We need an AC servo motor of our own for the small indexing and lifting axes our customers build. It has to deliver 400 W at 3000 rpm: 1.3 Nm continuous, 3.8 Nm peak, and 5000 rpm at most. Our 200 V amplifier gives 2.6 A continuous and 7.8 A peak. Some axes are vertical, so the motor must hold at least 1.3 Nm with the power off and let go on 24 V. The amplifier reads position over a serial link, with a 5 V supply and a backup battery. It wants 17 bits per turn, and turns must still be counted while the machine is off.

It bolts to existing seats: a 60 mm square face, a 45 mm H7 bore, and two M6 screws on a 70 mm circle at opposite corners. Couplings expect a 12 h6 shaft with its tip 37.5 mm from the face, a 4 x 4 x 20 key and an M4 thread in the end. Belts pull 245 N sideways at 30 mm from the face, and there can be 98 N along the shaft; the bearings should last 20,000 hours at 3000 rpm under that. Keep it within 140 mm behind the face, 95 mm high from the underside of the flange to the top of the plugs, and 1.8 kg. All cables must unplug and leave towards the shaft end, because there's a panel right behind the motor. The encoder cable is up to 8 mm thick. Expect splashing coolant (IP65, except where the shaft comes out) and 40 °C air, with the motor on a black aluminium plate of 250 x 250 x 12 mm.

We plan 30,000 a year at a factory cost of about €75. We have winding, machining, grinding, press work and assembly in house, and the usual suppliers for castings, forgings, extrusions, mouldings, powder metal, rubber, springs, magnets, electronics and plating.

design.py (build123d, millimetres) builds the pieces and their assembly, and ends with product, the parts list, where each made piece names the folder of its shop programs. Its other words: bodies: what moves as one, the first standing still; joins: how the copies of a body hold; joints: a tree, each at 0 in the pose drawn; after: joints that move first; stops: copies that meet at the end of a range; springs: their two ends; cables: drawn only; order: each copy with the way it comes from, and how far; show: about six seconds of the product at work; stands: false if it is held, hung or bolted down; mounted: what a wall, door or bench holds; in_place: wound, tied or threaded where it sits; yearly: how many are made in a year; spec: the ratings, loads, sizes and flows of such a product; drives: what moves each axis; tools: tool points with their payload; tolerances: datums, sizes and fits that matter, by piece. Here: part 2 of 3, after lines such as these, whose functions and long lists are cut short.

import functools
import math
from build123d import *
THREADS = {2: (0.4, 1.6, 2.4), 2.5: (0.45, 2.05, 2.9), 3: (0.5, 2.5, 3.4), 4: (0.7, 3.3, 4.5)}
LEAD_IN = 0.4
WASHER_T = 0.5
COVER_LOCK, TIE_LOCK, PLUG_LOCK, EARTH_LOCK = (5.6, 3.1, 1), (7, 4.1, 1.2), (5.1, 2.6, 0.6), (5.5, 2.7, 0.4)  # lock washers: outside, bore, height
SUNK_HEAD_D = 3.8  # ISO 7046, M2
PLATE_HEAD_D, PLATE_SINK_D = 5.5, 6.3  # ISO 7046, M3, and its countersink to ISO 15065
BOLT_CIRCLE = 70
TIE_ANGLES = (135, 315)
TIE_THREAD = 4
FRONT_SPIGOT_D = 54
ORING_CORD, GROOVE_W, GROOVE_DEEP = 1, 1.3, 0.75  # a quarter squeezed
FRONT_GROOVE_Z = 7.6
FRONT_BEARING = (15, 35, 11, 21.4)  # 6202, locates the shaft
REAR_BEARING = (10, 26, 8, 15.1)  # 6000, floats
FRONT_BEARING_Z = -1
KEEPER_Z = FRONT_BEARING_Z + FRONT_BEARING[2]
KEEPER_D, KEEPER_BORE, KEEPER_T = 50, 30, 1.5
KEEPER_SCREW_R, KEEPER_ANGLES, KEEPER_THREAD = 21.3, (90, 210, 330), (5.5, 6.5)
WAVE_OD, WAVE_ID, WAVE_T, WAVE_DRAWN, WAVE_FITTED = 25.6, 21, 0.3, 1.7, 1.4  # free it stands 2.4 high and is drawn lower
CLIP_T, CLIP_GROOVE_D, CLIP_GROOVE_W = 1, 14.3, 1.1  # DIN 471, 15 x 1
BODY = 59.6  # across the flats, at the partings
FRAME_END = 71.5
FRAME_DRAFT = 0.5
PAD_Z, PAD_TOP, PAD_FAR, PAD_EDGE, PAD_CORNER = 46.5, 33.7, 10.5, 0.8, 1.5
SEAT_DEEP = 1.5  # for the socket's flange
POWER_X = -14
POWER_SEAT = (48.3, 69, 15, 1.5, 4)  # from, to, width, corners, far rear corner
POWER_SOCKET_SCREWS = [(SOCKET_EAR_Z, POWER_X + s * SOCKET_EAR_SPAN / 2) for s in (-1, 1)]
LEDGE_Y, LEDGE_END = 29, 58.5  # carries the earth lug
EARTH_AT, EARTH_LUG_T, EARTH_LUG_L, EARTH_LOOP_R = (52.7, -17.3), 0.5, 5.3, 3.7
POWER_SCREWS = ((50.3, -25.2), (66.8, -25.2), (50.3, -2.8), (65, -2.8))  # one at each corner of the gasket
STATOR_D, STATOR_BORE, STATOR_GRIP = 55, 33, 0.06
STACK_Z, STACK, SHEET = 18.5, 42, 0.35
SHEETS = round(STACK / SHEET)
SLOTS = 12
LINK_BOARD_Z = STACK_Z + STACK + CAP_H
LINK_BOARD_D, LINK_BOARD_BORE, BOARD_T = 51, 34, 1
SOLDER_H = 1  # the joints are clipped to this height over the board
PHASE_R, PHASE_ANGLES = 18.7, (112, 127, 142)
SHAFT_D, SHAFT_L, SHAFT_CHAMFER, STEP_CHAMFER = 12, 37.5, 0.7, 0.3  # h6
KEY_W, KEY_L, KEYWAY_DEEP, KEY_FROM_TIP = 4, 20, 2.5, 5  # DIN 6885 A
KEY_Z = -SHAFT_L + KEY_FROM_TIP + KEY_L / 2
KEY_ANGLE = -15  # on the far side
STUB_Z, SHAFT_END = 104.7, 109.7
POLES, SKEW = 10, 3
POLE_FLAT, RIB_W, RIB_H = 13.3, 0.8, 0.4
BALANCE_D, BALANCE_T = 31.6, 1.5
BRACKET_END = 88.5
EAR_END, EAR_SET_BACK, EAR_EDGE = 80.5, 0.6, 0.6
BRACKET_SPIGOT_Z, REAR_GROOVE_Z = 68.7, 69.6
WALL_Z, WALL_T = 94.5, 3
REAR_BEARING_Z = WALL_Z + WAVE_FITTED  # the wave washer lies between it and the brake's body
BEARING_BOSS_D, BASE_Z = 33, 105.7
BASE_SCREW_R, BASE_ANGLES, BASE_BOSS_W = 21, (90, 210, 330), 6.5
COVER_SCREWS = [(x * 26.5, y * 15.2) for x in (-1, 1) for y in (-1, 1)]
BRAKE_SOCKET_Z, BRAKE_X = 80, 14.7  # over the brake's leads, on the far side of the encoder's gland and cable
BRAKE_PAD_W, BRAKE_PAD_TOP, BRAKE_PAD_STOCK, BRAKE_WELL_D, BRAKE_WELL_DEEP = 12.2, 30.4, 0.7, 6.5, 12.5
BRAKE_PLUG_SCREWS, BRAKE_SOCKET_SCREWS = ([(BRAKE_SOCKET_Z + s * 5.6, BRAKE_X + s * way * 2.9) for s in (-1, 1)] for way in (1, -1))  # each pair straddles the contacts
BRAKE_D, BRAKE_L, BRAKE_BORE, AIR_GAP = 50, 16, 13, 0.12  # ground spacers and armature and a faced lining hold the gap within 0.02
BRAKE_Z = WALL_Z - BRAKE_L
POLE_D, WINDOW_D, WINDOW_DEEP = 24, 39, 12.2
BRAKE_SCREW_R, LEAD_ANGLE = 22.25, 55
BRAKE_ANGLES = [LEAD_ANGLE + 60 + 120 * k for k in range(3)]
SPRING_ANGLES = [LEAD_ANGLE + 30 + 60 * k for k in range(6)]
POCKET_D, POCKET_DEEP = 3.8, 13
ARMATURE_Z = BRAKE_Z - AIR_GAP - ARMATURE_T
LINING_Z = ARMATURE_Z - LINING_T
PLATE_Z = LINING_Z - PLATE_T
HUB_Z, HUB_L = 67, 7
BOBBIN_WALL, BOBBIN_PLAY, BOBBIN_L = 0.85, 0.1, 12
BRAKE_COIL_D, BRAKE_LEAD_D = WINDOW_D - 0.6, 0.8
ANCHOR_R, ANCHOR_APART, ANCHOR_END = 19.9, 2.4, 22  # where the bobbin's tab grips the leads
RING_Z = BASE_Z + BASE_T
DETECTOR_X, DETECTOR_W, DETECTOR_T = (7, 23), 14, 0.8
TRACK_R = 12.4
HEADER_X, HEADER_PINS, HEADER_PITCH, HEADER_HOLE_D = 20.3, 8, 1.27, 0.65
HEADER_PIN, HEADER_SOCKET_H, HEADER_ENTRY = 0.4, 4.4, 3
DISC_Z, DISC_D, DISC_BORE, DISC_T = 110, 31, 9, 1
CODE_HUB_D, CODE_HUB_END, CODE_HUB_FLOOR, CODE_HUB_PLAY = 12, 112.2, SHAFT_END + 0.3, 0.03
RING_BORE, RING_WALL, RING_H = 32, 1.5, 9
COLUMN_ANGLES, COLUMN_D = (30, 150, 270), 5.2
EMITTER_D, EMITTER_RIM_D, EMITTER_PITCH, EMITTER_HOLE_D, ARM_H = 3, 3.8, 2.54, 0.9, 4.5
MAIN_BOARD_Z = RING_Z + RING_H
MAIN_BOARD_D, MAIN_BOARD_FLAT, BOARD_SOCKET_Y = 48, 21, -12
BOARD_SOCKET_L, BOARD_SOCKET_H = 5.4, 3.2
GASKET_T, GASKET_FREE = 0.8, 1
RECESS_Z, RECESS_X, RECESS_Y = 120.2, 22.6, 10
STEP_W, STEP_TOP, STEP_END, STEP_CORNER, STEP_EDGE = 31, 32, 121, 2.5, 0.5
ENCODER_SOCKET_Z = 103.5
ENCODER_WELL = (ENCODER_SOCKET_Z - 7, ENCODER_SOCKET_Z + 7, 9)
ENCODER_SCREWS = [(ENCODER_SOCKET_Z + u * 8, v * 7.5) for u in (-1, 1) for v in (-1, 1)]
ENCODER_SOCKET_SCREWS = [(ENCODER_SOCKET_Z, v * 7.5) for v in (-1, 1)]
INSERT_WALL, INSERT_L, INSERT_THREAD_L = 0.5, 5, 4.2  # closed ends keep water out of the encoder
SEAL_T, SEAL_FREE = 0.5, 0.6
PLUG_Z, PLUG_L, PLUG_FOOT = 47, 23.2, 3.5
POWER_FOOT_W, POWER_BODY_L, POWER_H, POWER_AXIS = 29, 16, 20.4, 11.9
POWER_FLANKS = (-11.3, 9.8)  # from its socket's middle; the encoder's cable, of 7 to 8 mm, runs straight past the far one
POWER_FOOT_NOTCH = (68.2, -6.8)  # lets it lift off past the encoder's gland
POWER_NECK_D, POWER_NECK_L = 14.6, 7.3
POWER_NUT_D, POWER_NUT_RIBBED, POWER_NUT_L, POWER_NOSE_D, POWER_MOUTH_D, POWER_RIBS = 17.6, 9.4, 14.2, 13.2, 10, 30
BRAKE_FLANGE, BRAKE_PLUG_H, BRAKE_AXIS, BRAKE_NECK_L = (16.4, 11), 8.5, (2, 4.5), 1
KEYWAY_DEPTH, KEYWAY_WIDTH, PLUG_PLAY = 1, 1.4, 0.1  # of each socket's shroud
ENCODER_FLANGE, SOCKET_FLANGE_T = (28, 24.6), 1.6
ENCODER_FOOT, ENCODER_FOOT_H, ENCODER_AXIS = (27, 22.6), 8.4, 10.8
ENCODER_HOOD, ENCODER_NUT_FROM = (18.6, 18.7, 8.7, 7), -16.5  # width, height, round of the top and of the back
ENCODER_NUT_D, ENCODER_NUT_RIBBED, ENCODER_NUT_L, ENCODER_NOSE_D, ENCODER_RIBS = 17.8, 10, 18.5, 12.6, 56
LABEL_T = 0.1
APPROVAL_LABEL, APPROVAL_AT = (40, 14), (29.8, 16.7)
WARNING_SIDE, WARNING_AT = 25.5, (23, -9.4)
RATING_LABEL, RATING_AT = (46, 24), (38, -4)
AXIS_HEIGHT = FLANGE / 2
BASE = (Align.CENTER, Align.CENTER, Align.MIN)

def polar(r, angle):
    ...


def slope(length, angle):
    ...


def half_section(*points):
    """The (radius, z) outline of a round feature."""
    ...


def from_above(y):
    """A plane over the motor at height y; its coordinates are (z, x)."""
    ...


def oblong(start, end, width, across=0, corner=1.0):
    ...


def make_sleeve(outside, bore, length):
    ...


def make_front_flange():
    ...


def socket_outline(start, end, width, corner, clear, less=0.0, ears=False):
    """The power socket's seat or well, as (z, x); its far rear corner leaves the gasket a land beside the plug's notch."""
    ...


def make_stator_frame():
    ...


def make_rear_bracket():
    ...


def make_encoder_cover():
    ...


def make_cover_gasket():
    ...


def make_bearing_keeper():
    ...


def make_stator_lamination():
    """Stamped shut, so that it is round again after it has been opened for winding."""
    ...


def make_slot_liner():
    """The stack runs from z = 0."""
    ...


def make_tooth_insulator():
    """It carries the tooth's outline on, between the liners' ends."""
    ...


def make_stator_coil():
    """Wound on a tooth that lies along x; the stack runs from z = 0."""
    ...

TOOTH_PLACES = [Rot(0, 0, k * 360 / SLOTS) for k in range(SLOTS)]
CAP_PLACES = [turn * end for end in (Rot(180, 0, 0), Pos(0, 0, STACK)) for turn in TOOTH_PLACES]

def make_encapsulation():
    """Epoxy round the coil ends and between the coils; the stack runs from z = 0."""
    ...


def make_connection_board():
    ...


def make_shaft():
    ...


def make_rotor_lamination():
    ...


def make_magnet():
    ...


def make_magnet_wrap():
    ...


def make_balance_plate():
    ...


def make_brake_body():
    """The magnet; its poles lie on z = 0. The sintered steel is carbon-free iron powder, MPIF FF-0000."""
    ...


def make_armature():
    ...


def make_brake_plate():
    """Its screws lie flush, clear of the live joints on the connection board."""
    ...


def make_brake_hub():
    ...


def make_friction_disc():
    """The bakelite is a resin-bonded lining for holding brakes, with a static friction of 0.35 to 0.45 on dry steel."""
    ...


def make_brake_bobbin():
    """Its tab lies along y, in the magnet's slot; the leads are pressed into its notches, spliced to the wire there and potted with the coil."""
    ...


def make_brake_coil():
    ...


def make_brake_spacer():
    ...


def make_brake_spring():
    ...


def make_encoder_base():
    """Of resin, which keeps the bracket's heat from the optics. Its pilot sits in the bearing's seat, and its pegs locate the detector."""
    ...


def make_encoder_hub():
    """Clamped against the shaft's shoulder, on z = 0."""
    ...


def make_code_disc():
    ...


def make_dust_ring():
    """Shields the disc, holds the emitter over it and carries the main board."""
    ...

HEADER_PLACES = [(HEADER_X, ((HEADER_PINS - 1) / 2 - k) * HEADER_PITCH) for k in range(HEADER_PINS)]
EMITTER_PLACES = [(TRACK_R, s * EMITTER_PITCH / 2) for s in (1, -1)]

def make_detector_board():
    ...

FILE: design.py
def make_main_board():
    with BuildPart() as board:
        with BuildSketch():
            Circle(MAIN_BOARD_D / 2)
            with Locations((0, MAIN_BOARD_FLAT + 5)):
                Rectangle(MAIN_BOARD_D, 10, mode=Mode.SUBTRACT)
            for places, d in (([polar(BASE_SCREW_R, a) for a in COLUMN_ANGLES], 2.2), (HEADER_PLACES, HEADER_HOLE_D), (EMITTER_PLACES, EMITTER_HOLE_D)):
                with Locations(*places):
                    Circle(d / 2, mode=Mode.SUBTRACT)
        extrude(amount=BOARD_T)
    return board.part


def make_emitter():
    with BuildPart() as emitter:
        Cylinder(EMITTER_RIM_D / 2, 1, align=BASE)
        Cylinder(EMITTER_D / 2, 5.16, align=BASE)
        fillet(emitter.edges().sort_by(Axis.Z)[-1], 1.4)
        with GridLocations(EMITTER_PITCH, 1, 2, 1):
            Box(0.46, 0.5, 4, align=(Align.CENTER, Align.CENTER, Align.MAX))
    return emitter.part


def make_stacking_header():
    mouth, tail = RING_H - DETECTOR_T - HEADER_SOCKET_H, 1.5
    with BuildPart() as header:
        with Locations((0, 0, 0), (0, 0, mouth - 1.3)):
            Box(2.1, HEADER_PINS * HEADER_PITCH, 1, align=BASE)
        with Locations(*[(0, y, -tail) for _, y in HEADER_PLACES]):
            Box(HEADER_PIN, HEADER_PIN, tail + mouth + HEADER_ENTRY, align=BASE)
    return header.part


def make_header_socket():
    """Hangs under the main board, which thus lifts off; its mouth lies on z = 0."""
    with BuildPart() as socket:
        Box(1.8, HEADER_PINS * HEADER_PITCH + 0.4, HEADER_SOCKET_H, align=BASE)
        with Locations(*[(0, y, 0) for _, y in HEADER_PLACES]):
            Box(HEADER_PIN, HEADER_PIN, HEADER_ENTRY + 0.5, align=BASE, mode=Mode.SUBTRACT)
            with Locations((0, 0, HEADER_SOCKET_H)):
                Box(HEADER_PIN, HEADER_PIN / 2, BOARD_T + 0.8, align=BASE)
    return socket.part


def make_board_socket():
    """Six ways at 1 mm; its mouth looks along +y."""
    with BuildPart() as socket:
        Box(8, BOARD_SOCKET_L, BOARD_SOCKET_H, align=BASE)
        with Locations((0, BOARD_SOCKET_L / 2, BOARD_SOCKET_H / 2)):
            Box(7, 6, 1.9, mode=Mode.SUBTRACT)
    return socket.part


def make_harness_plug():
    with BuildPart() as plug:
        with Locations((0, BOARD_SOCKET_L / 2 - 1.5, BOARD_SOCKET_H / 2)):
            Box(7.04, 3, 1.9)  # its ribs grip in the socket
        with Locations((0, BOARD_SOCKET_L / 2 + 1, BOARD_SOCKET_H / 2)):
            Box(8, 2, 2.6)
    return plug.part


# ---------------------------------------------------------------- sockets and plugs, as sold

POWER_SHROUD = (5, 13, 10, 11)  # from, to, width, height
BRAKE_SHROUD = (-3.5, 3.5, 4.4, 5)
ENCODER_SHROUD = (-5, 5, 9, 7)
PHASE_TAILS = [(64.5, POWER_X + 3.5 * k) for k in (1, 0, -1)]
EARTH_TAIL = (EARTH_AT[0] + 2 * EARTH_LOOP_R, EARTH_AT[1])
BRAKE_TAILS = [(0, 1.1 * k) for k in (-1, 1)]
ENCODER_TAILS = [(4.5, k - 2.5) for k in range(6)]
TAIL_L, EARTH_TAIL_L, SOCKET_TAIL_Z = 1.7, 3, -3


def shroud_outline(start, end, width, height, play=0.0):
    """A socket's shroud, or with play its room in the plug, whose rib enters the keyway at the front."""
    with BuildSketch() as outline:
        add(oblong(start - play, end + play, width + 2 * play))
        with Locations((start, 0)):
            Rectangle(2 * (KEYWAY_DEPTH - play), KEYWAY_WIDTH - 2 * play, mode=Mode.SUBTRACT)
    return outline.sketch


def from_middle(places, z, x=0):
    return [(along - z, across - x) for along, across in places]


def make_power_socket():
    """Its flange lies in the pad, flush with z = 0; x = 0 is the plug's front."""
    start, end, width, height = POWER_SHROUD
    with BuildPart() as socket:
        extrude(Pos(-PLUG_Z, -POWER_X) * socket_outline(*POWER_SEAT, 0.15, ears=True), amount=-SEAT_DEEP)
        with Locations(*from_middle(POWER_SOCKET_SCREWS, PLUG_Z, POWER_X)):
            CounterSinkHole(THREADS[2][2] / 2, SUNK_HEAD_D / 2, counter_sink_angle=90)
        extrude(shroud_outline(*POWER_SHROUD), amount=height)
        with Locations(((start + end) / 2, 0, 2)):
            with GridLocations(3.4, 4, 2, 2):
                Cylinder(1, height, align=BASE, mode=Mode.SUBTRACT)
                Cylinder(0.45, height - 3, align=BASE)
        for tails, length in ((PHASE_TAILS, TAIL_L), ([EARTH_TAIL], EARTH_TAIL_L)):
            with Locations(*[(*at, -SEAT_DEEP - length) for at in from_middle(tails, PLUG_Z, POWER_X)]):
                Cylinder(0.75, length, align=BASE)
    return socket.part


def power_foot():
    start, end, width, height = POWER_SHROUD
    (notch_z, notch_x), = from_middle([POWER_FOOT_NOTCH], PLUG_Z, POWER_X)
    with BuildSketch() as outline:
        add(oblong(0, PLUG_L, POWER_FOOT_W, corner=2.5))
        add(oblong(notch_z, 2 * PLUG_L, 20, notch_x + 10, 1.5), mode=Mode.SUBTRACT)
        add(oblong(start - PLUG_PLAY, end + PLUG_PLAY, width + 2 * PLUG_PLAY), mode=Mode.SUBTRACT)
        with Locations(*from_middle(POWER_SCREWS, PLUG_Z, POWER_X)):
            Circle(THREADS[2.5][2] / 2, mode=Mode.SUBTRACT)
    return outline.sketch


def make_power_gasket():
    with BuildPart() as gasket:
        extrude(power_foot(), amount=SEAL_FREE)
    return gasket.part


def make_power_plug():
    near, far = POWER_FLANKS
    with BuildPart() as plug:
        with Locations((POWER_BODY_L / 2, (near + far) / 2, PLUG_FOOT)):
            Box(POWER_BODY_L, far - near, POWER_H - PLUG_FOOT, align=BASE)
        fillet(plug.edges().filter_by(Axis.X).group_by(Axis.Z)[-1], 4)
        fillet([e for e in plug.faces().sort_by(Axis.X)[-1].edges() if e.center().Z > PLUG_FOOT + 1], 1.2)
        with Locations(*[(z - PLUG_Z + 0.2, across - POWER_X, PLUG_FOOT) for z, across in POWER_SCREWS]):
            Cylinder(3.25, POWER_H, align=BASE, mode=Mode.SUBTRACT)
        extrude(power_foot(), amount=PLUG_FOOT)
        with BuildSketch(Plane.YZ):
            with Locations((0, POWER_AXIS)):
                Circle(POWER_NECK_D / 2)
            with Locations((0, POWER_H - 1.5)):
                RectangleRounded(4, 3, 0.6)
            with Locations((0, POWER_H - 0.6)):
                RectangleRounded(8.4, 1.2, 0.5)  # the tab over the neck
        extrude(amount=-POWER_NECK_L + 1.5)
        with Locations(Location((0, 0, POWER_AXIS), (0, -90, 0))):
            Cylinder(POWER_NECK_D / 2, POWER_NECK_L, align=BASE)
            Cylinder(6.5, POWER_NECK_L + 7, align=BASE)  # M13 x 1, for the nut
            Cylinder(4, 30, align=BASE, mode=Mode.SUBTRACT)
        with Locations((4, 0, POWER_H), (10, 0, POWER_H)):
            Cylinder(0.8, 0.6, mode=Mode.SUBTRACT)
        extrude(shroud_outline(*POWER_SHROUD, PLUG_PLAY), amount=POWER_SHROUD[3], mode=Mode.SUBTRACT)
    return plug.part


def make_gland_nut(outside, ribbed, length, nose, mouth, bore, bore_l, ribs, flutes):
    """It runs from its open end on z = 0 to the cable's mouth."""
    with BuildPart() as nut:
        revolve(half_section((bore / 2, 0), (outside / 2 - 0.4, 0), (outside / 2, 0.4), (outside / 2, ribbed - 0.6), (nose / 2, length - 0.3), (nose / 2 - 0.4, length),
                             (mouth / 2, length), (mouth / 2, bore_l), (bore / 2, bore_l)), Axis.Z)
        with PolarLocations(outside / 2, ribs):
            Box(1.2 * flutes, flutes, ribbed + 1, align=BASE, mode=Mode.SUBTRACT)
    return nut.part


def make_power_nut():
    return make_gland_nut(POWER_NUT_D, POWER_NUT_RIBBED, POWER_NUT_L, POWER_NOSE_D, POWER_MOUTH_D, 13, 7, POWER_RIBS, 1)


def make_power_bush():
    return make_sleeve(POWER_MOUTH_D, 7, 5.5)


BRAKE_HOLES = [from_middle(places, BRAKE_SOCKET_Z, BRAKE_X) for places in (BRAKE_PLUG_SCREWS, BRAKE_SOCKET_SCREWS)]
ENCODER_HOLES = [from_middle(places, ENCODER_SOCKET_Z) for places in (ENCODER_SCREWS, ENCODER_SOCKET_SCREWS)]


def screwed_plate(size, corner, d, plug_screws, socket_screws=()):
    with BuildSketch() as outline:
        RectangleRounded(*size, corner)
        for at in (*plug_screws, *socket_screws):
            with Locations(at):
                Circle(THREADS[d if at in plug_screws else 2][2] / 2, mode=Mode.SUBTRACT)
    return outline.sketch


def make_brake_gasket():
    with BuildPart() as gasket:
        extrude(screwed_plate(BRAKE_FLANGE, 1.5, 2, *BRAKE_HOLES), amount=SEAL_FREE)
        Hole(BRAKE_WELL_D / 2)
    return gasket.part


def make_brake_socket():
    """Two screws of its own hold it when the plug is off."""
    plug_screws, own_screws = BRAKE_HOLES
    height = BRAKE_SHROUD[3]
    with BuildPart() as socket:
        extrude(screwed_plate(BRAKE_FLANGE, 1.5, 2, plug_screws), amount=SOCKET_FLANGE_T)
        with Locations(*[(*at, SOCKET_FLANGE_T) for at in own_screws]):
            CounterSinkHole(THREADS[2][2] / 2, SUNK_HEAD_D / 2, counter_sink_angle=90)
        extrude(shroud_outline(*BRAKE_SHROUD), amount=SOCKET_FLANGE_T + height)
        Cylinder(BRAKE_WELL_D / 2 - PLUG_PLAY, 2, align=(Align.CENTER, Align.CENTER, Align.MAX))
        with Locations((0.4, 0, SOCKET_FLANGE_T + 1)):
            with GridLocations(2.6, 1, 2, 1):
                Cylinder(0.9, height, align=BASE, mode=Mode.SUBTRACT)
                Cylinder(0.45, height - 2, align=BASE)
        with Locations(*[(*at, SOCKET_TAIL_Z) for at in BRAKE_TAILS]):
            Cylinder(0.5, 1, align=BASE)
    return socket.part


def make_brake_plug():
    """One screw stands ahead of the contacts and one behind; the gland lies beside the front one."""
    with BuildPart() as plug:
        extrude(screwed_plate(BRAKE_FLANGE, 1.5, 2, BRAKE_HOLES[0]), amount=BRAKE_PLUG_H)
        fillet(plug.faces().sort_by(Axis.Z)[-1].outer_wire().edges(), 0.5)
        with Locations(Location((-BRAKE_FLANGE[0] / 2, *BRAKE_AXIS), (0, -90, 0))):
            with Locations((0, 0, -1.5)):
                Cylinder(3.25, 1.5 + BRAKE_NECK_L + 3.5, align=BASE)  # M6.5 x 0.75, for the nut
            Cylinder(2.2, 9.2, mode=Mode.SUBTRACT)
        extrude(shroud_outline(*BRAKE_SHROUD, PLUG_PLAY), amount=BRAKE_SHROUD[3] + 0.2, mode=Mode.SUBTRACT)
    return plug.part


def make_brake_nut():
    return make_gland_nut(9, 4.5, 7, 6.8, 4.6, 6.5, 3.5, 18, 0.6)


def make_encoder_gasket():
    with BuildPart() as gasket:
        extrude(screwed_plate(ENCODER_FOOT, 3.8, 2.5, *ENCODER_HOLES), amount=SEAL_FREE)
        extrude(oblong(ENCODER_WELL[0] - ENCODER_SOCKET_Z, ENCODER_WELL[1] - ENCODER_SOCKET_Z, ENCODER_WELL[2]), amount=SEAL_FREE, mode=Mode.SUBTRACT)
    return gasket.part


def make_encoder_socket():
    plug_screws, own_screws = ENCODER_HOLES
    height = ENCODER_SHROUD[3]
    with BuildPart() as socket:
        extrude(screwed_plate(ENCODER_FLANGE, 4.2, 2.5, plug_screws), amount=SOCKET_FLANGE_T)
        fillet(socket.faces().sort_by(Axis.Z)[-1].outer_wire().edges(), 0.5)
        with Locations(*[(*at, SOCKET_FLANGE_T) for at in own_screws]):
            CounterSinkHole(THREADS[2][2] / 2, SUNK_HEAD_D / 2, counter_sink_angle=90)
        extrude(shroud_outline(*ENCODER_SHROUD), amount=SOCKET_FLANGE_T + height)
        extrude(oblong(-6.8, 6.8, ENCODER_WELL[2] - 0.4), amount=-2)
        with Locations((0, 0, SOCKET_FLANGE_T + 1)):
            with GridLocations(2.6, 2.6, 3, 3):
                Cylinder(0.8, height, align=BASE, mode=Mode.SUBTRACT)
                Cylinder(0.3, height - 2, align=BASE)
        with Locations(*[(*at, SOCKET_TAIL_Z) for at in ENCODER_TAILS]):
            Cylinder(0.35, 1, align=BASE)
    return socket.part


def make_encoder_plug():
    hood_w, hood_h, crown, back = ENCODER_HOOD
    front, screws = -ENCODER_FOOT[0] / 2, ENCODER_HOLES[0]
    with BuildPart() as plug:
        with Locations((0, 0, 4)):
            Box(ENCODER_FOOT[0] - 0.6, hood_w, hood_h - 4, align=BASE)
        fillet(plug.edges().filter_by(Axis.X).group_by(Axis.Z)[-1], crown)
        fillet([e for e in plug.faces().sort_by(Axis.X)[-1].edges() if e.center().Z > 5], back)
        with BuildSketch():
            for x, y in screws:  # the hood is scalloped round the front screws, and open to the rear round the others
                with Locations((x + 1.4 * (x > 0), math.copysign(abs(y) + 2, y))):
                    RectangleRounded(10.4 if x > 0 else 6.2, 10, 3)
        extrude(amount=hood_h, mode=Mode.SUBTRACT)
        with BuildPart() as foot:
            extrude(screwed_plate(ENCODER_FOOT, 3.8, 2.5, screws), amount=ENCODER_FOOT_H)
            fillet(foot.faces().sort_by(Axis.Z)[-1].outer_wire().edges(), 1.3)
        with Locations(Location((front + 1, 0, ENCODER_AXIS), (0, -90, 0))):
            Cylinder(ENCODER_NUT_D / 2 - 0.7, front + 1 - ENCODER_NUT_FROM, align=BASE)
            Cylinder(7, front + 1 - ENCODER_NUT_FROM + 8, align=BASE)  # M14 x 1, for the nut
            Cylinder(4, 30, align=BASE, mode=Mode.SUBTRACT)
        with Locations((0, 0, hood_h - 0.6)):
            Box(6, 4, 1, align=BASE, mode=Mode.SUBTRACT)  # the sunk panel in its crown
        extrude(shroud_outline(*ENCODER_SHROUD, PLUG_PLAY), amount=ENCODER_SHROUD[3] + 0.2, mode=Mode.SUBTRACT)
    return plug.part


def make_encoder_nut():
    rim, nose = ENCODER_NUT_D / 2, ENCODER_NOSE_D / 2
    with BuildPart() as nut:
        revolve(half_section((7, 0), (rim - 0.4, 0), (rim, 0.4), (rim, ENCODER_NUT_RIBBED + 1), (nose + 0.6, ENCODER_NUT_L - 3.5), (nose, ENCODER_NUT_L - 1), (nose - 0.8, ENCODER_NUT_L),
                             (4.2, ENCODER_NUT_L), (4.2, 8), (7, 8)), Axis.Z)
        with PolarLocations(rim, ENCODER_RIBS):
            Box(0.6, 0.45, ENCODER_NUT_RIBBED, align=BASE, mode=Mode.SUBTRACT)
        with Locations((0, 0, ENCODER_NUT_RIBBED + 0.4)):
            with PolarLocations(rim + 0.7, 6, start_angle=30):
                Box(4, 12, 6, align=BASE, mode=Mode.SUBTRACT)  # spanner flats
    return nut.part


def make_earth_lug():
    with BuildPart() as lug:
        Cylinder(2.6, EARTH_LUG_T, align=BASE)
        with Locations((3, 0)):
            Box(4, 2, EARTH_LUG_T, align=BASE)
        with Locations(Location((EARTH_LUG_L, 0, 1), (0, -90, 0))):
            Cylinder(1, 2.4, align=BASE)
        Hole(1.35)
    return lug.part


# ---------------------------------------------------------------- standard parts

PAN_HEADS = {2: (4, 1.6), 2.5: (5, 2.1), 3: (5.6, 2.4), 4: (8, 3.1)}  # ISO 7045


def screw_section(d, length, head, height, rim, crown):
    with BuildSketch(Plane.XZ) as section:
        with BuildLine():
            Polyline((crown, height), (0, height), (0, -length), (0.38 * d, -length), (d / 2, 0.12 * d - length), (d / 2, 0), (head / 2, 0), (head / 2, rim))
            SagittaArc((head / 2, rim), (crown, height), -0.06 * d)
        make_face()
    return section.sketch


@functools.cache
def make_pan_screw(d, length, head=None):
    head, height = head or PAN_HEADS[d][0], PAN_HEADS[d][1]
    with BuildPart() as screw:
        revolve(screw_section(d, length, head, height, 0.45 * height, 0.28 * head), Axis.Z)
        with BuildSketch(Plane.XZ):
            Polygon((-0.26 * head, height), (-0.1 * d, 0.35 * height), (0.1 * d, 0.35 * height), (0.26 * head, height), align=None)
        arm = extrude(amount=0.11 * d, both=True, mode=Mode.SUBTRACT)
        add(arm.rotate(Axis.Z, 90), mode=Mode.SUBTRACT)
    return screw.part


@functools.cache
def make_button_screw(length):
    """ISO 7380, M3."""
    with BuildPart() as screw:
        revolve(screw_section(3, length, 5.7, 1.65, 0.25, 1.3), Axis.Z)
        with BuildSketch(Plane.XY.offset(1.65)):
            RegularPolygon(1, 6, major_radius=False)
        extrude(amount=-1.1, mode=Mode.SUBTRACT)
    return screw.part


@functools.cache
def make_sunk_screw(length):
    """ISO 7046, M2; z = 0 is the top of its head."""
    head = SUNK_HEAD_D / 2
    with BuildPart() as screw:
        revolve(half_section((0, 0), (head, 0), (1, 1 - head), (1, 0.24 - length), (0.76, -length), (0, -length)), Axis.Z)
        with BuildSketch(Plane.XZ):
            Polygon((-0.95, 0), (-0.2, -1), (0.2, -1), (0.95, 0), align=None)
        arm = extrude(amount=0.22, both=True, mode=Mode.SUBTRACT)
        add(arm.rotate(Axis.Z, 90), mode=Mode.SUBTRACT)
    return screw.part


def make_plate_screw(length):
    """ISO 7046, M3; z = 0 is the top of its head."""
    head, cone = PLATE_HEAD_D / 2, PLATE_SINK_D / 2
    with BuildPart() as screw:
        revolve(half_section((0, 0), (head, 0), (head, head - cone), (1.5, 1.5 - cone), (1.5, 0.36 - length), (1.14, -length), (0, -length)), Axis.Z)
        with BuildSketch(Plane.XZ):
            Polygon((-1.6, 0), (-0.3, -1.8), (0.3, -1.8), (1.6, 0), align=None)
        arm = extrude(amount=0.33, both=True, mode=Mode.SUBTRACT)
        add(arm.rotate(Axis.Z, 90), mode=Mode.SUBTRACT)
    return screw.part


def make_inner_ring(bore, outside, width, shoulder):
    with BuildPart() as ring:
        revolve(half_section((bore / 2 + 0.3, 0), (shoulder / 2, 0), (shoulder / 2, width), (bore / 2 + 0.3, width), (bore / 2, width - 0.3), (bore / 2, 0.3)), Axis.Z)
    return ring.part


def make_outer_ring(bore, outside, width, shoulder):
    """With its balls and seals, which stand back from the faces."""
    rim, land, lip = outside / 2, outside / 2 - 0.07 * outside, shoulder / 2 + 0.1
    with BuildPart() as ring:
        revolve(half_section((lip, 0.3), (land, 0.3), (land, 0), (rim - 0.3, 0), (rim, 0.3), (rim, width - 0.3), (rim - 0.3, width), (land, width), (land, width - 0.3), (lip, width - 0.3)), Axis.Z)
    return ring.part


def make_wave_washer():
    wave, turns = (WAVE_DRAWN - WAVE_T) / 2, range(0, 360, 10)
    rims = [Edge.make_spline([(*polar(d / 2, a), wave + wave * math.cos(math.radians(3 * a))) for a in turns], periodic=True) for d in (WAVE_ID, WAVE_OD)]
    with BuildPart() as washer:
        extrude(Face.make_surface_from_curves(*rims), amount=WAVE_T, dir=(0, 0, 1))
    return washer.part


def make_circlip():
    inner, lug, back, gap, wide, hole = CLIP_GROOVE_D / 2, 3.6, 2.2, 3.3, 3.4, 1.7
    across = (gap + wide) / 2
    with BuildPart() as ring:
        with BuildSketch() as flat:
            with Locations((0, 0.2 * back)):
                Circle(inner + 0.8 * back)
            with Locations((-across, -0.6 * inner), (across, -0.6 * inner)):
                Rectangle(wide, inner + lug, align=(Align.CENTER, Align.MAX))
            Circle(inner + lug, mode=Mode.INTERSECT)
            Circle(inner, mode=Mode.SUBTRACT)
            Rectangle(gap, inner + 2 * lug, align=(Align.CENTER, Align.MAX), mode=Mode.SUBTRACT)
            fillet(flat.vertices(), 0.15 * back)
            with Locations(*[(s * across, -math.sqrt((inner + lug - hole) ** 2 - across**2)) for s in (-1, 1)]):
                Circle(hole / 2, mode=Mode.SUBTRACT)
        extrude(amount=CLIP_T)
    return ring.part


def make_key():
    with BuildPart() as key:
        with BuildSketch():
            SlotOverall(KEY_L, KEY_W)
        extrude(amount=KEY_W)
        chamfer(key.faces().sort_by(Axis.Z)[0].edges() + key.faces().sort_by(Axis.Z)[-1].edges(), 0.2)
    return key.part


def make_o_ring(bore):
    """As it sits in its groove, in a bore of that size."""
    with BuildPart() as ring:
        Torus((bore - GROOVE_DEEP) / 2, ORING_CORD / 2)
    return ring.part


def make_insert(d):
    rim, bore = d / 2 + INSERT_WALL + 0.04, d / 2  # the knurl stands 0.2 proud and is melted in
    with BuildPart() as insert:
        revolve(half_section((bore, 0), (rim, 0), (rim, LEAD_IN - INSERT_L), (rim - LEAD_IN, -INSERT_L), (0, -INSERT_L), (0, -INSERT_THREAD_L), (bore, -INSERT_THREAD_L)), Axis.Z)
    return insert.part


def make_label(size):
    with BuildPart() as label:
        with BuildSketch():
            RectangleRounded(*size, 1.2)
        extrude(amount=LABEL_T)
    return label.part


def make_warning_label():
    with BuildPart() as label:
        with BuildSketch() as outline:
            RegularPolygon(WARNING_SIDE / math.sqrt(3), 3, rotation=90)
            fillet(outline.vertices(), 0.8)
        extrude(amount=LABEL_T)
    return label.part


# ---------------------------------------------------------------- assembly

MOTOR = Plane.YZ.location * Pos(0, AXIS_HEIGHT, 0)
FORWARD = Rot(180, 0, 0)
PLUG_Y = PAD_TOP + SEAL_T
BRAKE_PLUG_Y, ENCODER_PLUG_Y = (top + SEAL_T + SOCKET_FLANGE_T for top in (BRAKE_PAD_TOP, STEP_TOP))
BRAKE_NUT_FROM = -BRAKE_FLANGE[0] / 2 - BRAKE_NECK_L


def on_axis(z, angle=0, r=0):
    return MOTOR * Rot(0, 0, angle) * Pos(r, 0, z)


def on_top(z, x, y):
    return Location((z, x, AXIS_HEIGHT + y))


def on_flank(at, side):
    """On the frame's near (-1) or far (1) face, which leans by its draft."""
    out = BODY / 2 - slope(FRAME_END - at[0], FRAME_DRAFT)
    return Location((at[0], side * out, AXIS_HEIGHT + at[1])) * Rot(0, 0, side * FRAME_DRAFT) * Rot(-90 * side, 0, 0)


def world(x, y, z):
    return [round(z, 2), round(x, 2), round(AXIS_HEIGHT + y, 2)]


if __name__ == "__main__":
    stator_sheet, rotor_sheet, magnet = make_stator_lamination(), make_rotor_lamination(), make_magnet()
    liner, insulator, coil = make_slot_liner(), make_tooth_insulator(), make_stator_coil()
    balance, spring, spacer, insert, washer = make_balance_plate(), make_brake_spring(), make_brake_spacer(), make_insert(2.5), make_sleeve(6, 2.7, WASHER_T)
    cover_washer, cover_lock, tie_lock, plug_lock, small_insert = make_sleeve(6, 3.2, WASHER_T), make_sleeve(*COVER_LOCK), make_sleeve(*TIE_LOCK), make_sleeve(*PLUG_LOCK), make_insert(2)
    to_front = Rot(0, -90, 0)
    assembly = Compound(children=[
        MOTOR * make_front_flange(),  # Front flange-1
        MOTOR * make_stator_frame(),  # Stator frame-1
        MOTOR * make_rear_bracket(),  # Rear bracket-1
        MOTOR * make_encoder_cover(),  # Encoder cover-1
        on_axis(BRACKET_END - (GASKET_FREE - GASKET_T) / 2) * make_cover_gasket(),  # Cover gasket-1
        on_axis(FRONT_GROOVE_Z + GROOVE_W / 2) * make_o_ring(FRONT_SPIGOT_D),  # Front O-ring-1
        on_axis(REAR_GROOVE_Z + GROOVE_W / 2) * make_o_ring(STATOR_D),  # Rear O-ring-1

        *[on_axis(EAR_END, a, BOLT_CIRCLE / 2) * tie_lock for a in TIE_ANGLES],  # Tie spring washer
        *[on_axis(EAR_END + TIE_LOCK[2], a, BOLT_CIRCLE / 2) * make_pan_screw(TIE_THREAD, 80) for a in TIE_ANGLES],  # Tie screw
        *[MOTOR * Pos(*at, RECESS_Z) * cover_washer for at in COVER_SCREWS],  # Cover washer
        *[MOTOR * Pos(*at, RECESS_Z + WASHER_T) * cover_lock for at in COVER_SCREWS],  # Cover spring washer
        *[MOTOR * Pos(*at, RECESS_Z + WASHER_T + COVER_LOCK[2]) * make_pan_screw(3, 40, 6) for at in COVER_SCREWS],  # Cover screw
        *[on_axis(STACK_Z + k * SHEET) * stator_sheet for k in range(SHEETS)],  # Stator lamination
        *[on_axis(STACK_Z) * place * liner for place in TOOTH_PLACES],  # Slot liner
        *[on_axis(STACK_Z) * place * insulator for place in CAP_PLACES],  # Tooth insulator
        *[on_axis(STACK_Z) * place * coil for place in TOOTH_PLACES],  # Stator coil
        on_axis(STACK_Z) * make_encapsulation(),  # Encapsulation-1
        on_axis(LINK_BOARD_Z) * make_connection_board(),  # Connection board-1
        on_axis(0, KEY_ANGLE - 90) * make_shaft(),  # Shaft-1
        on_axis(0, KEY_ANGLE - 90) * from_above(SHAFT_D / 2 - KEYWAY_DEEP).location * Pos(KEY_Z, 0) * make_key(),  # Key-1
        *[on_axis(z) * balance for z in (STACK_Z - BALANCE_T, STACK_Z + STACK)],  # Balance plate
        *[on_axis(STACK_Z + k * SHEET, SKEW * (2 * k // SHEETS)) * rotor_sheet for k in range(SHEETS)],  # Rotor lamination
        *[on_axis(STACK_Z + row * STACK / 2, row * SKEW + k * 360 / POLES, POLE_FLAT) * magnet for row in (0, 1) for k in range(POLES)],  # Magnet
        on_axis(STACK_Z) * make_magnet_wrap(),  # Magnet wrap-1
        on_axis(FRONT_BEARING_Z) * make_inner_ring(*FRONT_BEARING),  # Front bearing inner ring-1
        on_axis(FRONT_BEARING_Z) * make_outer_ring(*FRONT_BEARING),  # Front bearing outer ring-1
        on_axis(FRONT_BEARING_Z - CLIP_T) * make_circlip(),  # Circlip-1
        on_axis(KEEPER_Z) * make_bearing_keeper(),  # Bearing keeper-1
        *[on_axis(KEEPER_Z + KEEPER_T, a, KEEPER_SCREW_R) * make_button_screw(6) for a in KEEPER_ANGLES],  # Keeper screw
        on_axis(REAR_BEARING_Z) * make_inner_ring(*REAR_BEARING),  # Rear bearing inner ring-1
        on_axis(REAR_BEARING_Z) * make_outer_ring(*REAR_BEARING),  # Rear bearing outer ring-1
        on_axis(WALL_Z - (WAVE_DRAWN - WAVE_FITTED) / 2) * make_wave_washer(),  # Wave washer-1
        on_axis(BRAKE_Z) * make_brake_body(),  # Brake body-1
        on_axis(BRAKE_Z + WINDOW_DEEP - BOBBIN_L, LEAD_ANGLE - 90) * make_brake_bobbin(),  # Brake bobbin-1
        on_axis(BRAKE_Z + WINDOW_DEEP - BOBBIN_L) * make_brake_coil(),  # Brake coil-1
        *[on_axis(BRAKE_Z - AIR_GAP, a, BRAKE_SCREW_R) * spring for a in SPRING_ANGLES],  # Brake spring
        on_axis(ARMATURE_Z) * make_armature(),  # Armature-1
        on_axis(LINING_Z) * make_friction_disc(),  # Friction disc-1
        on_axis(HUB_Z) * make_brake_hub(),  # Brake hub-1
        on_axis(PLATE_Z) * make_brake_plate(),  # Brake plate-1
        *[on_axis(LINING_Z, a, BRAKE_SCREW_R) * spacer for a in BRAKE_ANGLES],  # Brake spacer
        *[on_axis(PLATE_Z, a, BRAKE_SCREW_R) * FORWARD * make_plate_screw(14) for a in BRAKE_ANGLES],  # Brake plate screw
        *[on_axis(WALL_Z + WALL_T, a, BRAKE_SCREW_R) * make_pan_screw(3, 8) for a in BRAKE_ANGLES],  # Brake body screw
        on_axis(BASE_Z) * make_encoder_base(),  # Encoder base-1
        *[on_axis(RING_Z, a, BASE_SCREW_R) * make_pan_screw(2.5, 8) for a in BASE_ANGLES],  # Base screw
        on_axis(RING_Z) * make_detector_board(),  # Detector board-1
        on_axis(RING_Z + DETECTOR_T, 0, HEADER_X) * make_stacking_header(),  # Stacking header-1
        on_axis(STUB_Z) * make_encoder_hub(),  # Encoder hub-1
        on_axis(DISC_Z) * make_code_disc(),  # Code disc-1
        on_axis(CODE_HUB_END) * make_pan_screw(3, 8),  # Hub screw-1
        on_axis(RING_Z) * make_dust_ring(),  # Dust ring-1
        on_axis(MAIN_BOARD_Z, 0, TRACK_R) * FORWARD * Rot(0, 0, 90) * make_emitter(),  # Emitter-1
        on_axis(MAIN_BOARD_Z - HEADER_SOCKET_H, 0, HEADER_X) * make_header_socket(),  # Header socket-1
        on_axis(MAIN_BOARD_Z) * make_main_board(),  # Main board-1
        *[on_axis(MAIN_BOARD_Z + BOARD_T, a, BASE_SCREW_R) * make_pan_screw(2, 14) for a in COLUMN_ANGLES],  # Board screw
        MOTOR * Pos(0, BOARD_SOCKET_Y, MAIN_BOARD_Z + BOARD_T) * make_board_socket(),  # Board socket-1
        MOTOR * Pos(0, BOARD_SOCKET_Y, MAIN_BOARD_Z + BOARD_T) * make_harness_plug(),  # Harness plug-1
        on_top(*EARTH_AT, LEDGE_Y) * Rot(0, 0, 90) * make_earth_lug(),  # Earth lug-1
        on_top(*EARTH_AT, LEDGE_Y + EARTH_LUG_T) * make_sleeve(*EARTH_LOCK),  # Earth lock washer-1
        on_top(*EARTH_AT, LEDGE_Y + EARTH_LUG_T + EARTH_LOCK[2]) * make_pan_screw(2.5, 4),  # Earth screw-1
        on_top(PLUG_Z, POWER_X, PAD_TOP) * make_power_socket(),  # Power socket-1
        *[on_top(*at, PAD_TOP) * make_sunk_screw(4) for at in POWER_SOCKET_SCREWS],  # Power socket screw
        on_top(PLUG_Z, POWER_X, PAD_TOP - (SEAL_FREE - SEAL_T) / 2) * make_power_gasket(),  # Power gasket-1
        on_top(PLUG_Z, POWER_X, PLUG_Y) * make_power_plug(),  # Power plug-1
        on_top(PLUG_Z - POWER_NECK_L, POWER_X, PLUG_Y + POWER_AXIS) * to_front * make_power_nut(),  # Power gland nut-1
        on_top(PLUG_Z - POWER_NECK_L - 7, POWER_X, PLUG_Y + POWER_AXIS) * to_front * make_power_bush(),  # Power gland bush-1
        *[on_top(*at, PLUG_Y + PLUG_FOOT) * washer for at in POWER_SCREWS],  # Power plug washer
        *[on_top(*at, PLUG_Y + PLUG_FOOT + WASHER_T) * plug_lock for at in POWER_SCREWS],  # Power plug spring washer
        *[on_top(*at, PLUG_Y + PLUG_FOOT + WASHER_T + PLUG_LOCK[2]) * make_pan_screw(2.5, 8) for at in POWER_SCREWS],  # Power plug screw
        on_top(BRAKE_SOCKET_Z, BRAKE_X, BRAKE_PAD_TOP - (SEAL_FREE - SEAL_T) / 2) * make_brake_gasket(),  # Brake gasket-1
        on_top(BRAKE_SOCKET_Z, BRAKE_X, BRAKE_PAD_TOP + SEAL_T) * make_brake_socket(),  # Brake socket-1
        *[on_top(*at, BRAKE_PLUG_Y) * make_sunk_screw(5) for at in BRAKE_SOCKET_SCREWS],  # Brake socket screw
        on_top(BRAKE_SOCKET_Z, BRAKE_X, BRAKE_PLUG_Y) * make_brake_plug(),  # Brake plug-1
        on_top(BRAKE_SOCKET_Z + BRAKE_NUT_FROM, BRAKE_X + BRAKE_AXIS[0], BRAKE_PLUG_Y + BRAKE_AXIS[1]) * to_front * make_brake_nut(),  # Brake gland nut-1
        *[on_top(*at, BRAKE_PLUG_Y + BRAKE_PLUG_H) * make_pan_screw(2, 14) for at in BRAKE_PLUG_SCREWS],  # Brake plug screw
        *[on_top(*at, STEP_TOP) * insert for at in ENCODER_SCREWS],  # Insert
        *[on_top(*at, STEP_TOP) * small_insert for at in ENCODER_SOCKET_SCREWS],  # Socket insert
        on_top(ENCODER_SOCKET_Z, 0, STEP_TOP - (SEAL_FREE - SEAL_T) / 2) * make_encoder_gasket(),  # Encoder gasket-1
        on_top(ENCODER_SOCKET_Z, 0, STEP_TOP + SEAL_T) * make_encoder_socket(),  # Encoder socket-1
        *[on_top(*at, ENCODER_PLUG_Y) * make_sunk_screw(5) for at in ENCODER_SOCKET_SCREWS],  # Encoder socket screw
        on_top(ENCODER_SOCKET_Z, 0, ENCODER_PLUG_Y) * make_encoder_plug(),  # Encoder plug-1
        on_top(ENCODER_SOCKET_Z + ENCODER_NUT_FROM, 0, ENCODER_PLUG_Y + ENCODER_AXIS) * to_front * make_encoder_nut(),  # Encoder gland nut-1
        *[on_top(*at, ENCODER_PLUG_Y + ENCODER_FOOT_H) * make_pan_screw(2.5, 14) for at in ENCODER_SCREWS],  # Encoder plug screw
        on_flank(APPROVAL_AT, -1) * make_label(APPROVAL_LABEL),  # Approval label-1
        on_flank(WARNING_AT, -1) * make_warning_label(),  # Warning label-1
        on_flank(RATING_AT, 1) * make_label(RATING_LABEL),  # Rating label-1
    ])


def copies(name, count):
    return [f"{name}-{k + 1}" for k in range(count)]


def made(name, material, finish, **more):
    return {name: {"folder": name.lower().replace(" ", "_"), "material": material, "finish": finish, **more}}


def bought(name, sold_as, material, finish, grams, **more):
    return {name: {"bought": sold_as, "material": material, "finish": finish, "grams": grams, **more}}


def thread(male, d, pitch, start, end):
    return [{"male": male, "d": d, "pitch": pitch, "from": start, "to": end}]


def put(names, way, travel):
    return {"put": [names] if isinstance(names, str) else names, "from": way, "travel": travel}


def outward(angle):
    return [0, *(round(v, 4) for v in polar(1, angle))]


def lead(d, colour, *points):
    """A wire inside the housing: places (x, y, z) on the motor, each with its heading."""
    return {"d": d, "finish": colour, "through": [["housing", world(*at), [way[2], way[0], way[1]]] for at, way in points]}


FRONT, REAR, ABOVE, NEAR, FAR = [-1, 0, 0], [1, 0, 0], [0, 0, 1], [0, -1, 0], [0, 1, 0]
UP, AFT, FORE, ACROSS, BACK = (0, 1, 0), (0, 0, 1), (0, 0, -1), (1, 0, 0), (-1, 0, 0)
STATOR_SHEETS, ROTOR_SHEETS = copies("Stator lamination", SHEETS), copies("Rotor lamination", SHEETS)
LINERS, CAPS, COILS, MAGNETS = copies("Slot liner", SLOTS), copies("Tooth insulator", 2 * SLOTS), copies("Stator coil", SLOTS), copies("Magnet", 2 * POLES)
SPRINGS, INSERTS = copies("Brake spring", len(SPRING_ANGLES)), [*copies("Insert", 4), *copies("Socket insert", 2)]
POWER_KIT = "right-angle power plug, 4 contacts, 250 V 9 A, keyed, IP65, with gland"
BRAKE_KIT = "right-angle brake plug, 2 contacts, 24 V 2 A, keyed, IP65, with face seal and gland"
ENCODER_KIT = "right-angle encoder plug, 9 contacts, 30 V 1 A, keyed, IP65, with face seal and gland"
PLUG_FINISH = "#262b36 plastic"
WIRE_Z = LINK_BOARD_Z + BOARD_T + 0.6
TAIL_Y = PAD_TOP - SEAT_DEEP
HARNESS_Z, LOOP_R = MAIN_BOARD_Z + BOARD_T + BOARD_SOCKET_H / 2, 5


def phase_lead(angle, tail, colour):
    """It arches over the coils' solder joints."""
    x, y = polar(PHASE_R, angle)
    return lead(1.2, colour, ((x, y, WIRE_Z), (-1.15, 1, 1)), ((x - 2.2, y + 4, WIRE_Z + SOLDER_H + 0.2), (-0.1, 1, -0.15)), ((tail[1], TAIL_Y - TAIL_L, tail[0]), UP))


def earth_lead():
    """Its loop lets the socket stand aside while the earth screw is driven."""
    (z, x), y, r = EARTH_AT, LEDGE_Y + 1, EARTH_LOOP_R
    end = x + EARTH_LUG_L
    return lead(1.2, "green plastic", ((end, y, z), ACROSS), ((end + r, y, z + r), AFT), ((end, y, z + 2 * r), BACK), ((x + 0.75, y, z + 2 * r), BACK))


def brake_lead(side, tail, colour):
    """From the bobbin's tab it lies in a loop in the magnet's slot, which lets the socket stand 15 off its pad to be wired."""
    def in_slot(r, z):
        return (*(a + b for a, b in zip(polar(r, LEAD_ANGLE), polar(side * ANCHOR_APART / 2, LEAD_ANGLE + 90))), z)
    r, x, turn = 3 * BRAKE_LEAD_D, BRAKE_X + tail[1], BRAKE_Z + 11.5
    back = in_slot(ANCHOR_R + 2 * r, BRAKE_SOCKET_Z + r)
    return lead(BRAKE_LEAD_D, colour, (in_slot(ANCHOR_R, BRAKE_Z + 0.5), AFT), (in_slot(ANCHOR_R, turn), AFT), (in_slot(ANCHOR_R + r, turn + r), (*polar(1, LEAD_ANGLE), 0)), (in_slot(ANCHOR_R + 2 * r, turn), FORE),
                (back, FORE), ((back[0], back[1] + r, BRAKE_SOCKET_Z), UP), ((x, BRAKE_PAD_TOP + SEAL_T + SOCKET_TAIL_Z, BRAKE_SOCKET_Z), UP))


def encoder_lead(tail, colour):
    """It lies in a loop behind the main board, long enough to take the cover off and pull the plug."""
    x, z, r, lane = tail[1], ENCODER_SOCKET_Z + tail[0], LOOP_R, HARNESS_Z + 1.4
    start = BOARD_SOCKET_Y + BOARD_SOCKET_L / 2 + 2
    y = start + 5
    loop = [((x, y), UP), ((-r, y + r + x), BACK), ((-2 * r, y + r + x), BACK), ((x - 3 * r, y + 2 * r), UP), ((-2 * r, y + 3 * r - x), ACROSS), ((-r, y + 3 * r - x), ACROSS), ((x, y + 4 * r), UP), ((x, MAIN_BOARD_FLAT), UP)]
    return lead(0.7, colour, ((x, start, HARNESS_Z), UP), *[((*at, lane), way) for at, way in loop], ((x, 24.8, lane - 3.8), FORE), ((x, 24.8, z + 4.4), FORE), ((x, STEP_TOP + SEAL_T + SOCKET_TAIL_Z, z), UP))


def with_washers(screw, count, washers, way):
    """Washers are rolled on before the thread; they are drawn with plain bores and slid on."""
    against = [-v for v in way]
    return [{"group": f"{screw} {k}".lower(), "steps": [{"put": [f"{screw}-{k}"]}, *[put(f"{washer}-{k}", against, 82) for washer in washers]]} for k in range(1, count + 1)]


def groups(screw, count):
    return [f"@{screw} {k}".lower() for k in range(1, count + 1)]


product = {
    "name": "AC servo motor, 400 W, with holding brake",
    "yearly": 30000,
    "pieces": {
        **made("Front flange", "aluminium A380", "aluminium"),
        **made("Stator frame", "aluminium A380", "#2b2c30 paint"),
        **made("Rear bracket", "aluminium A380", "aluminium"),
        **made("Encoder cover", "PBT-GF30", "#232427 plastic"),
        **made("Cover gasket", "rubber NBR", "black rubber"),
        **made("Bearing keeper", "steel DC01", "zinc steel"),
        **made("Stator lamination", "electrical steel M270-35A", "grey steel"),
        **made("Tooth insulator", "PBT-GF30 V0", "#e8e2d0 plastic"),
        **made("Connection board", "FR4", "green"),
        **made("Shaft", "steel C45", "bright steel"),
        **made("Rotor lamination", "electrical steel M270-35A", "grey steel"),
        **made("Balance plate", "brass C260", "brass"),
        **made("Brake body", "sintered steel", "blackened steel"),
        **made("Brake bobbin", "PA6-GF30", "#e8e2d0 plastic"),
        **made("Brake spring", "spring steel", "bright steel"),
        **made("Armature", "steel DC01", "blackened steel"),
        **made("Friction disc", "bakelite", "#5a3a26 plastic"),
        **made("Brake hub", "sintered steel", "grey steel"),
        **made("Brake plate", "steel DC01", "blackened steel"),
        **made("Brake spacer", "cold-heading steel C10C", "bright steel"),
        **made("Encoder base", "PPS-GF40", "black plastic"),
        **made("Encoder hub", "aluminium 6061-T6", "aluminium"),
        **made("Dust ring", "PBT-GF30", "black plastic"),
        **made("Detector board", "FR4", "green"),
        **made("Main board", "FR4", "green"),
        **bought("Slot liner", "slot liner, aramid paper 0.25, folded and pleated, 45 long", "aramid paper", "#efe6c8 plastic", 0.3),
        **bought("Stator coil", "enamelled copper wire 0.5, class F, 55 turns, 200 V 2.6 A", "copper", "copper", 10.6),
        **bought("Encapsulation", "filled epoxy potting resin, class F", "epoxy resin", "#4a4640 plastic", 16),
        **bought("Magnet", "NdFeB N42SH loaf magnet 21 x 7.6 x 2.5, edges 1.8, nickel coated", "neodymium magnet", "nickel", 2.7),
        **bought("Magnet wrap", "glass banding tape 0.2, resin impregnated", "glass tape", "clear", 1.6),
        **bought("Brake coil", "enamelled copper wire 0.2, class F, 1320 turns in 31 layers, 73 ohm, 24 V 7.9 W", "copper", "copper", 37),
        **bought("Tie screw", "pan head screw DIN 7985 M4 x 80, cross recess, 8.8", "steel", "zinc steel", 7.5, threads=thread(True, 4, 0.7, [0, 0, 0], [0, 0, -80])),
        **bought("Cover screw", "pan head screw DIN 7985 M3 x 40, cross recess", "steel", "zinc steel", 2.3, threads=thread(True, 3, 0.5, [0, 0, 0], [0, 0, -40])),
        **bought("Cover washer", "small washer ISO 7092 M3, captive on its screw", "steel", "zinc steel", 0.08),
        **bought("Cover spring washer", "split lock washer DIN 7980 M3, captive on its screw", "steel", "zinc steel", 0.1),
        **bought("Tie spring washer", "split lock washer DIN 7980 M4, captive on its screw", "steel", "zinc steel", 0.2),
        **bought("Power plug spring washer", "split lock washer DIN 127 M2.5, captive on its screw", "steel", "brass", 0.05),
        **bought("Power socket screw", "countersunk screw ISO 7046 M2 x 4, cross recess", "steel", "zinc steel", 0.1, threads=thread(True, 2, 0.4, [0, 0, -1], [0, 0, -4])),
        **bought("Brake socket screw", "countersunk screw ISO 7046 M2 x 5, cross recess", "steel", "zinc steel", 0.13, threads=thread(True, 2, 0.4, [0, 0, -1], [0, 0, -5])),
        **bought("Encoder socket screw", "countersunk screw ISO 7046 M2 x 5, cross recess", "steel", "zinc steel", 0.13, threads=thread(True, 2, 0.4, [0, 0, -1], [0, 0, -5])),
        **bought("Brake plate screw", "countersunk screw ISO 7046 M3 x 14, cross recess, 8.8, with thread lock", "steel", "blackened steel", 0.8, threads=thread(True, 3, 0.5, [0, 0, -1.65], [0, 0, -14])),
        **bought("Earth lock washer", "toothed lock washer DIN 6797 A 2.7, captive on its screw", "steel", "zinc steel", 0.04),
        **bought("Key", "parallel key DIN6885 A 4 x 4 x 20, steel C45", "steel C45", "bright steel", 2.4),
        **bought("Circlip", "shaft circlip DIN 471 15 x 1, groove 14.3 x 1.1", "spring steel", "blackened spring steel", 0.7),
        **bought("Wave washer", "wave spring washer for bearing 6000, 25.6 x 21 x 0.3, 2.4 high, 40 N at 1.4", "spring steel", "bright steel", 0.4, flexible=True),
        **bought("Front O-ring", "O-ring 52 x 1, NBR 70", "rubber NBR", "black rubber", 0.2),
        **bought("Rear O-ring", "O-ring 53 x 1, NBR 70", "rubber NBR", "black rubber", 0.2),
        **bought("Code disc", "glass code disc 31 x 9 x 1, chrome nonius tracks, 17 bit", "glass", "clear", 1.7),
        **bought("Stacking header", "board stacking header 1x8, 1.27 mm pitch, 3.5 mm body", "LCP and brass", "black plastic", 0.2),
        **bought("Header socket", "socket strip 1x8, 1.27 mm pitch, 4.4 mm high", "LCP and phosphor bronze", "black plastic", 0.2),
        **bought("Board socket", "board socket Pico-Clasp 202396-0607, 6 ways, 1 mm, keyed, 105 C", "PA9T and brass", "#e8e2d0 plastic", 0.2),
        **bought("Harness plug", "wire plug Pico-Clasp 501330-0600, 6 ways, 1 mm, keyed, 105 C", "PBT and phosphor bronze", "white plastic", 0.1),
        **bought("Earth lug", "bare ring terminal 0.5 mm2, M2.5", "copper", "tin", 0.15),
        **bought("Power socket", "power socket, 4 contacts (U, V, W, earth), 250 V 9 A, keyed", "PBT and brass", "black plastic", 2.5),
        **bought("Power gasket", "flat gasket 0.6 for the power plug", "rubber NBR", "black rubber", 0.4),
        **bought("Power plug", POWER_KIT, "PBT and brass", PLUG_FINISH, 11, threads=thread(True, 13, 1, [-POWER_NECK_L, 0, POWER_AXIS], [-POWER_NECK_L - 7, 0, POWER_AXIS])),
        **bought("Power gland nut", POWER_KIT, "PBT", PLUG_FINISH, 2, threads=thread(False, 13, 1, [0, 0, 0], [0, 0, 7])),
        **bought("Power gland bush", POWER_KIT, "rubber NBR", "black rubber", 0.3),
        **bought("Brake socket", "brake socket, 2 contacts, 24 V 2 A, keyed", "PBT and brass", "black plastic", 0.8),
        **bought("Brake gasket", "flat gasket 0.6 for the brake socket", "rubber NBR", "black rubber", 0.1),
        **bought("Brake plug", BRAKE_KIT, "PBT and brass", PLUG_FINISH, 2.4, threads=thread(True, 6.5, 0.75, [BRAKE_NUT_FROM, *BRAKE_AXIS], [BRAKE_NUT_FROM - 3.5, *BRAKE_AXIS])),
        **bought("Brake gland nut", BRAKE_KIT, "PBT", PLUG_FINISH, 0.3, threads=thread(False, 6.5, 0.75, [0, 0, 0], [0, 0, 3.5])),
        **bought("Encoder socket", "encoder socket, 9 contacts, 30 V 1 A, keyed", "PBT and brass", "#232427 plastic", 3),
        **bought("Encoder gasket", "flat gasket 0.6 for the encoder socket", "rubber NBR", "black rubber", 0.3),
        **bought("Encoder plug", ENCODER_KIT, "PBT and brass", PLUG_FINISH, 12, threads=thread(True, 14, 1, [ENCODER_NUT_FROM, 0, ENCODER_AXIS], [ENCODER_NUT_FROM - 8, 0, ENCODER_AXIS])),
        **bought("Encoder gland nut", ENCODER_KIT, "PBT", PLUG_FINISH, 2.8, threads=thread(False, 14, 1, [0, 0, 0], [0, 0, 8])),
        **bought("Insert", "knurled heat-set insert M2.5 x 5, closed end", "brass", "brass", 0.25, threads=thread(False, 2.5, 0.45, [0, 0, 0], [0, 0, -INSERT_THREAD_L])),
        **bought("Socket insert", "knurled heat-set insert M2 x 5, closed end", "brass", "brass", 0.2, threads=thread(False, 2, 0.4, [0, 0, 0], [0, 0, -INSERT_THREAD_L])),
        **bought("Approval label", "adhesive polyester label 40 x 14", "PET", "#aab2ba plastic", 0.08),
        **bought("Warning label", "adhesive polyester label, triangle 25", "PET", "#e6d832 plastic", 0.04),
        **bought("Rating label", "adhesive polyester label 46 x 24", "PET", "#aab2ba plastic", 0.15),
        # Both bearings are ordered 2RS, with C3 clearance for their tight, warm inner rings, and with urea grease for 150 C
        **{f"{where} bearing {ring} ring": {"bought": f"BEARING {size}"} for where, size in (("Front", 6202), ("Rear", 6000)) for ring in ("inner", "outer")},
        "Emitter": {"bought": "LED 3", "finish": "clear"},  # infrared, of the 105 C grade that is sold for encoders
        "Keeper screw": {"bought": "ISO7380 M3x6"},
        "Brake body screw": {"bought": "ISO7045 M3x8"},
        "Base screw": {"bought": "ISO7045 M2.5x8"},
        "Hub screw": {"bought": "ISO7045 M3x8"},
        "Board screw": {"bought": "ISO7045 M2x14"},
        "Earth screw": {"bought": "ISO7045 M2.5x4"},
        "Power plug screw": {"bought": "ISO7045 M2.5x8", "finish": "brass"},
        "Power plug washer": {"bought": "ISO7089 M2.5", "finish": "brass"},
        "Brake plug screw": {"bought": "ISO7045 M2x14", "finish": "brass"},
        "Encoder plug screw": {"bought": "ISO7045 M2.5x14"},
    },
    "bodies": {
        "housing": ["Front flange-1", "Stator frame-1", "Rear bracket-1", "Encoder cover-1"],
        "rotor": ["Shaft-1", "Key-1", *copies("Balance plate", 2), *ROTOR_SHEETS, *MAGNETS, "Magnet wrap-1", "Front bearing inner ring-1", "Rear bearing inner ring-1", "Circlip-1",
                  "Brake hub-1", "Friction disc-1", "Encoder hub-1", "Code disc-1", "Hub screw-1"],
        "armature": ["Armature-1"],
    },
    "joins": [
        *[[a, b, "glue"] for a, b in zip(STATOR_SHEETS, STATOR_SHEETS[1:])],
        *[[sheet, "Stator frame-1", "press"] for sheet in STATOR_SHEETS],  # shrunk in on epoxy, which also holds it at the loosest fit and when hot
        *[[piece, "Encapsulation-1", "glue"] for piece in (*LINERS, *CAPS, *COILS, STATOR_SHEETS[0], STATOR_SHEETS[-1], "Connection board-1")],
        *[[coil, "Connection board-1", "solder"] for coil in COILS],
        *[[piece, "Shaft-1", "press"] for piece in (*ROTOR_SHEETS, *copies("Balance plate", 2), "Brake hub-1", "Key-1", "Front bearing inner ring-1", "Rear bearing inner ring-1")],
        *[[magnet, f"Balance plate-{k // POLES + 1}", "glue"] for k, magnet in enumerate(MAGNETS)],
        *[["Magnet wrap-1", magnet, "glue"] for magnet in MAGNETS],
        ["Circlip-1", "Shaft-1", "snap"],
        ["Brake bobbin-1", "Brake body-1", "glue"],
        ["Brake coil-1", "Brake bobbin-1", "linked"],
        ["Code disc-1", "Encoder hub-1", "glue"],
        ["Detector board-1", "Encoder base-1", "glue"],
        *[[piece, "Main board-1", "solder"] for piece in ("Header socket-1", "Emitter-1", "Board socket-1")],
        ["Stacking header-1", "Detector board-1", "solder"],
        ["Harness plug-1", "Board socket-1", "press"],
        *[[insert, "Encoder cover-1", "press"] for insert in INSERTS],
        *[[piece, "Stator frame-1", "glue"] for piece in ("Approval label-1", "Warning label-1", "Rating label-1")],
    ],
    "joints": [
        {"name": "shaft", "type": "hinge", "on": "housing", "moves": "rotor", "at": world(0, 0, 0), "axis": REAR, "after": {"brake": AIR_GAP}},
        {"name": "brake", "type": "slide", "on": "housing", "moves": "armature", "at": world(0, 0, ARMATURE_Z), "axis": REAR, "range": [0, AIR_GAP]},
    ],
    "stops": [{"joint": "brake", "at": 0, "between": ["Armature-1", "Friction disc-1"]}, {"joint": "brake", "at": AIR_GAP, "between": ["Armature-1", "Brake body-1"]}],
    # Six springs of 27.7 N on two faces at 18 mm radius hold 2.1 N m at the lining's least friction, 0.35, and still 1.35 N m at 0.25 with springs 10% weak
    # At 130 C and 21.6 V the coil pulls 250 N across the widest new gap, 0.14, and beats the springs' 166 N until the lining has worn it to 0.21
    "springs": [{"copy": spring, "from": ["armature", world(*polar(BRAKE_SCREW_R, a), BRAKE_Z - AIR_GAP)], "to": ["housing", world(*polar(BRAKE_SCREW_R, a), BRAKE_Z + POCKET_DEEP)]} for spring, a in zip(SPRINGS, SPRING_ANGLES)],
    # With warm magnets, 220 turns a phase give 0.53 N m an ampere, and 3.8 N m at 7.8 A; no gearing; 5000 rpm at most
    "drives": [{"joint": "shaft", "by": [COILS[0], MAGNETS[0]], "rated": 1.3, "peak": 3.8, "speed": 30000, "brake": True}],
    "tools": [{"on": "Shaft-1", "at": world(0, 0, -30), "payload_kg": 25}],  # 245 N across the shaft
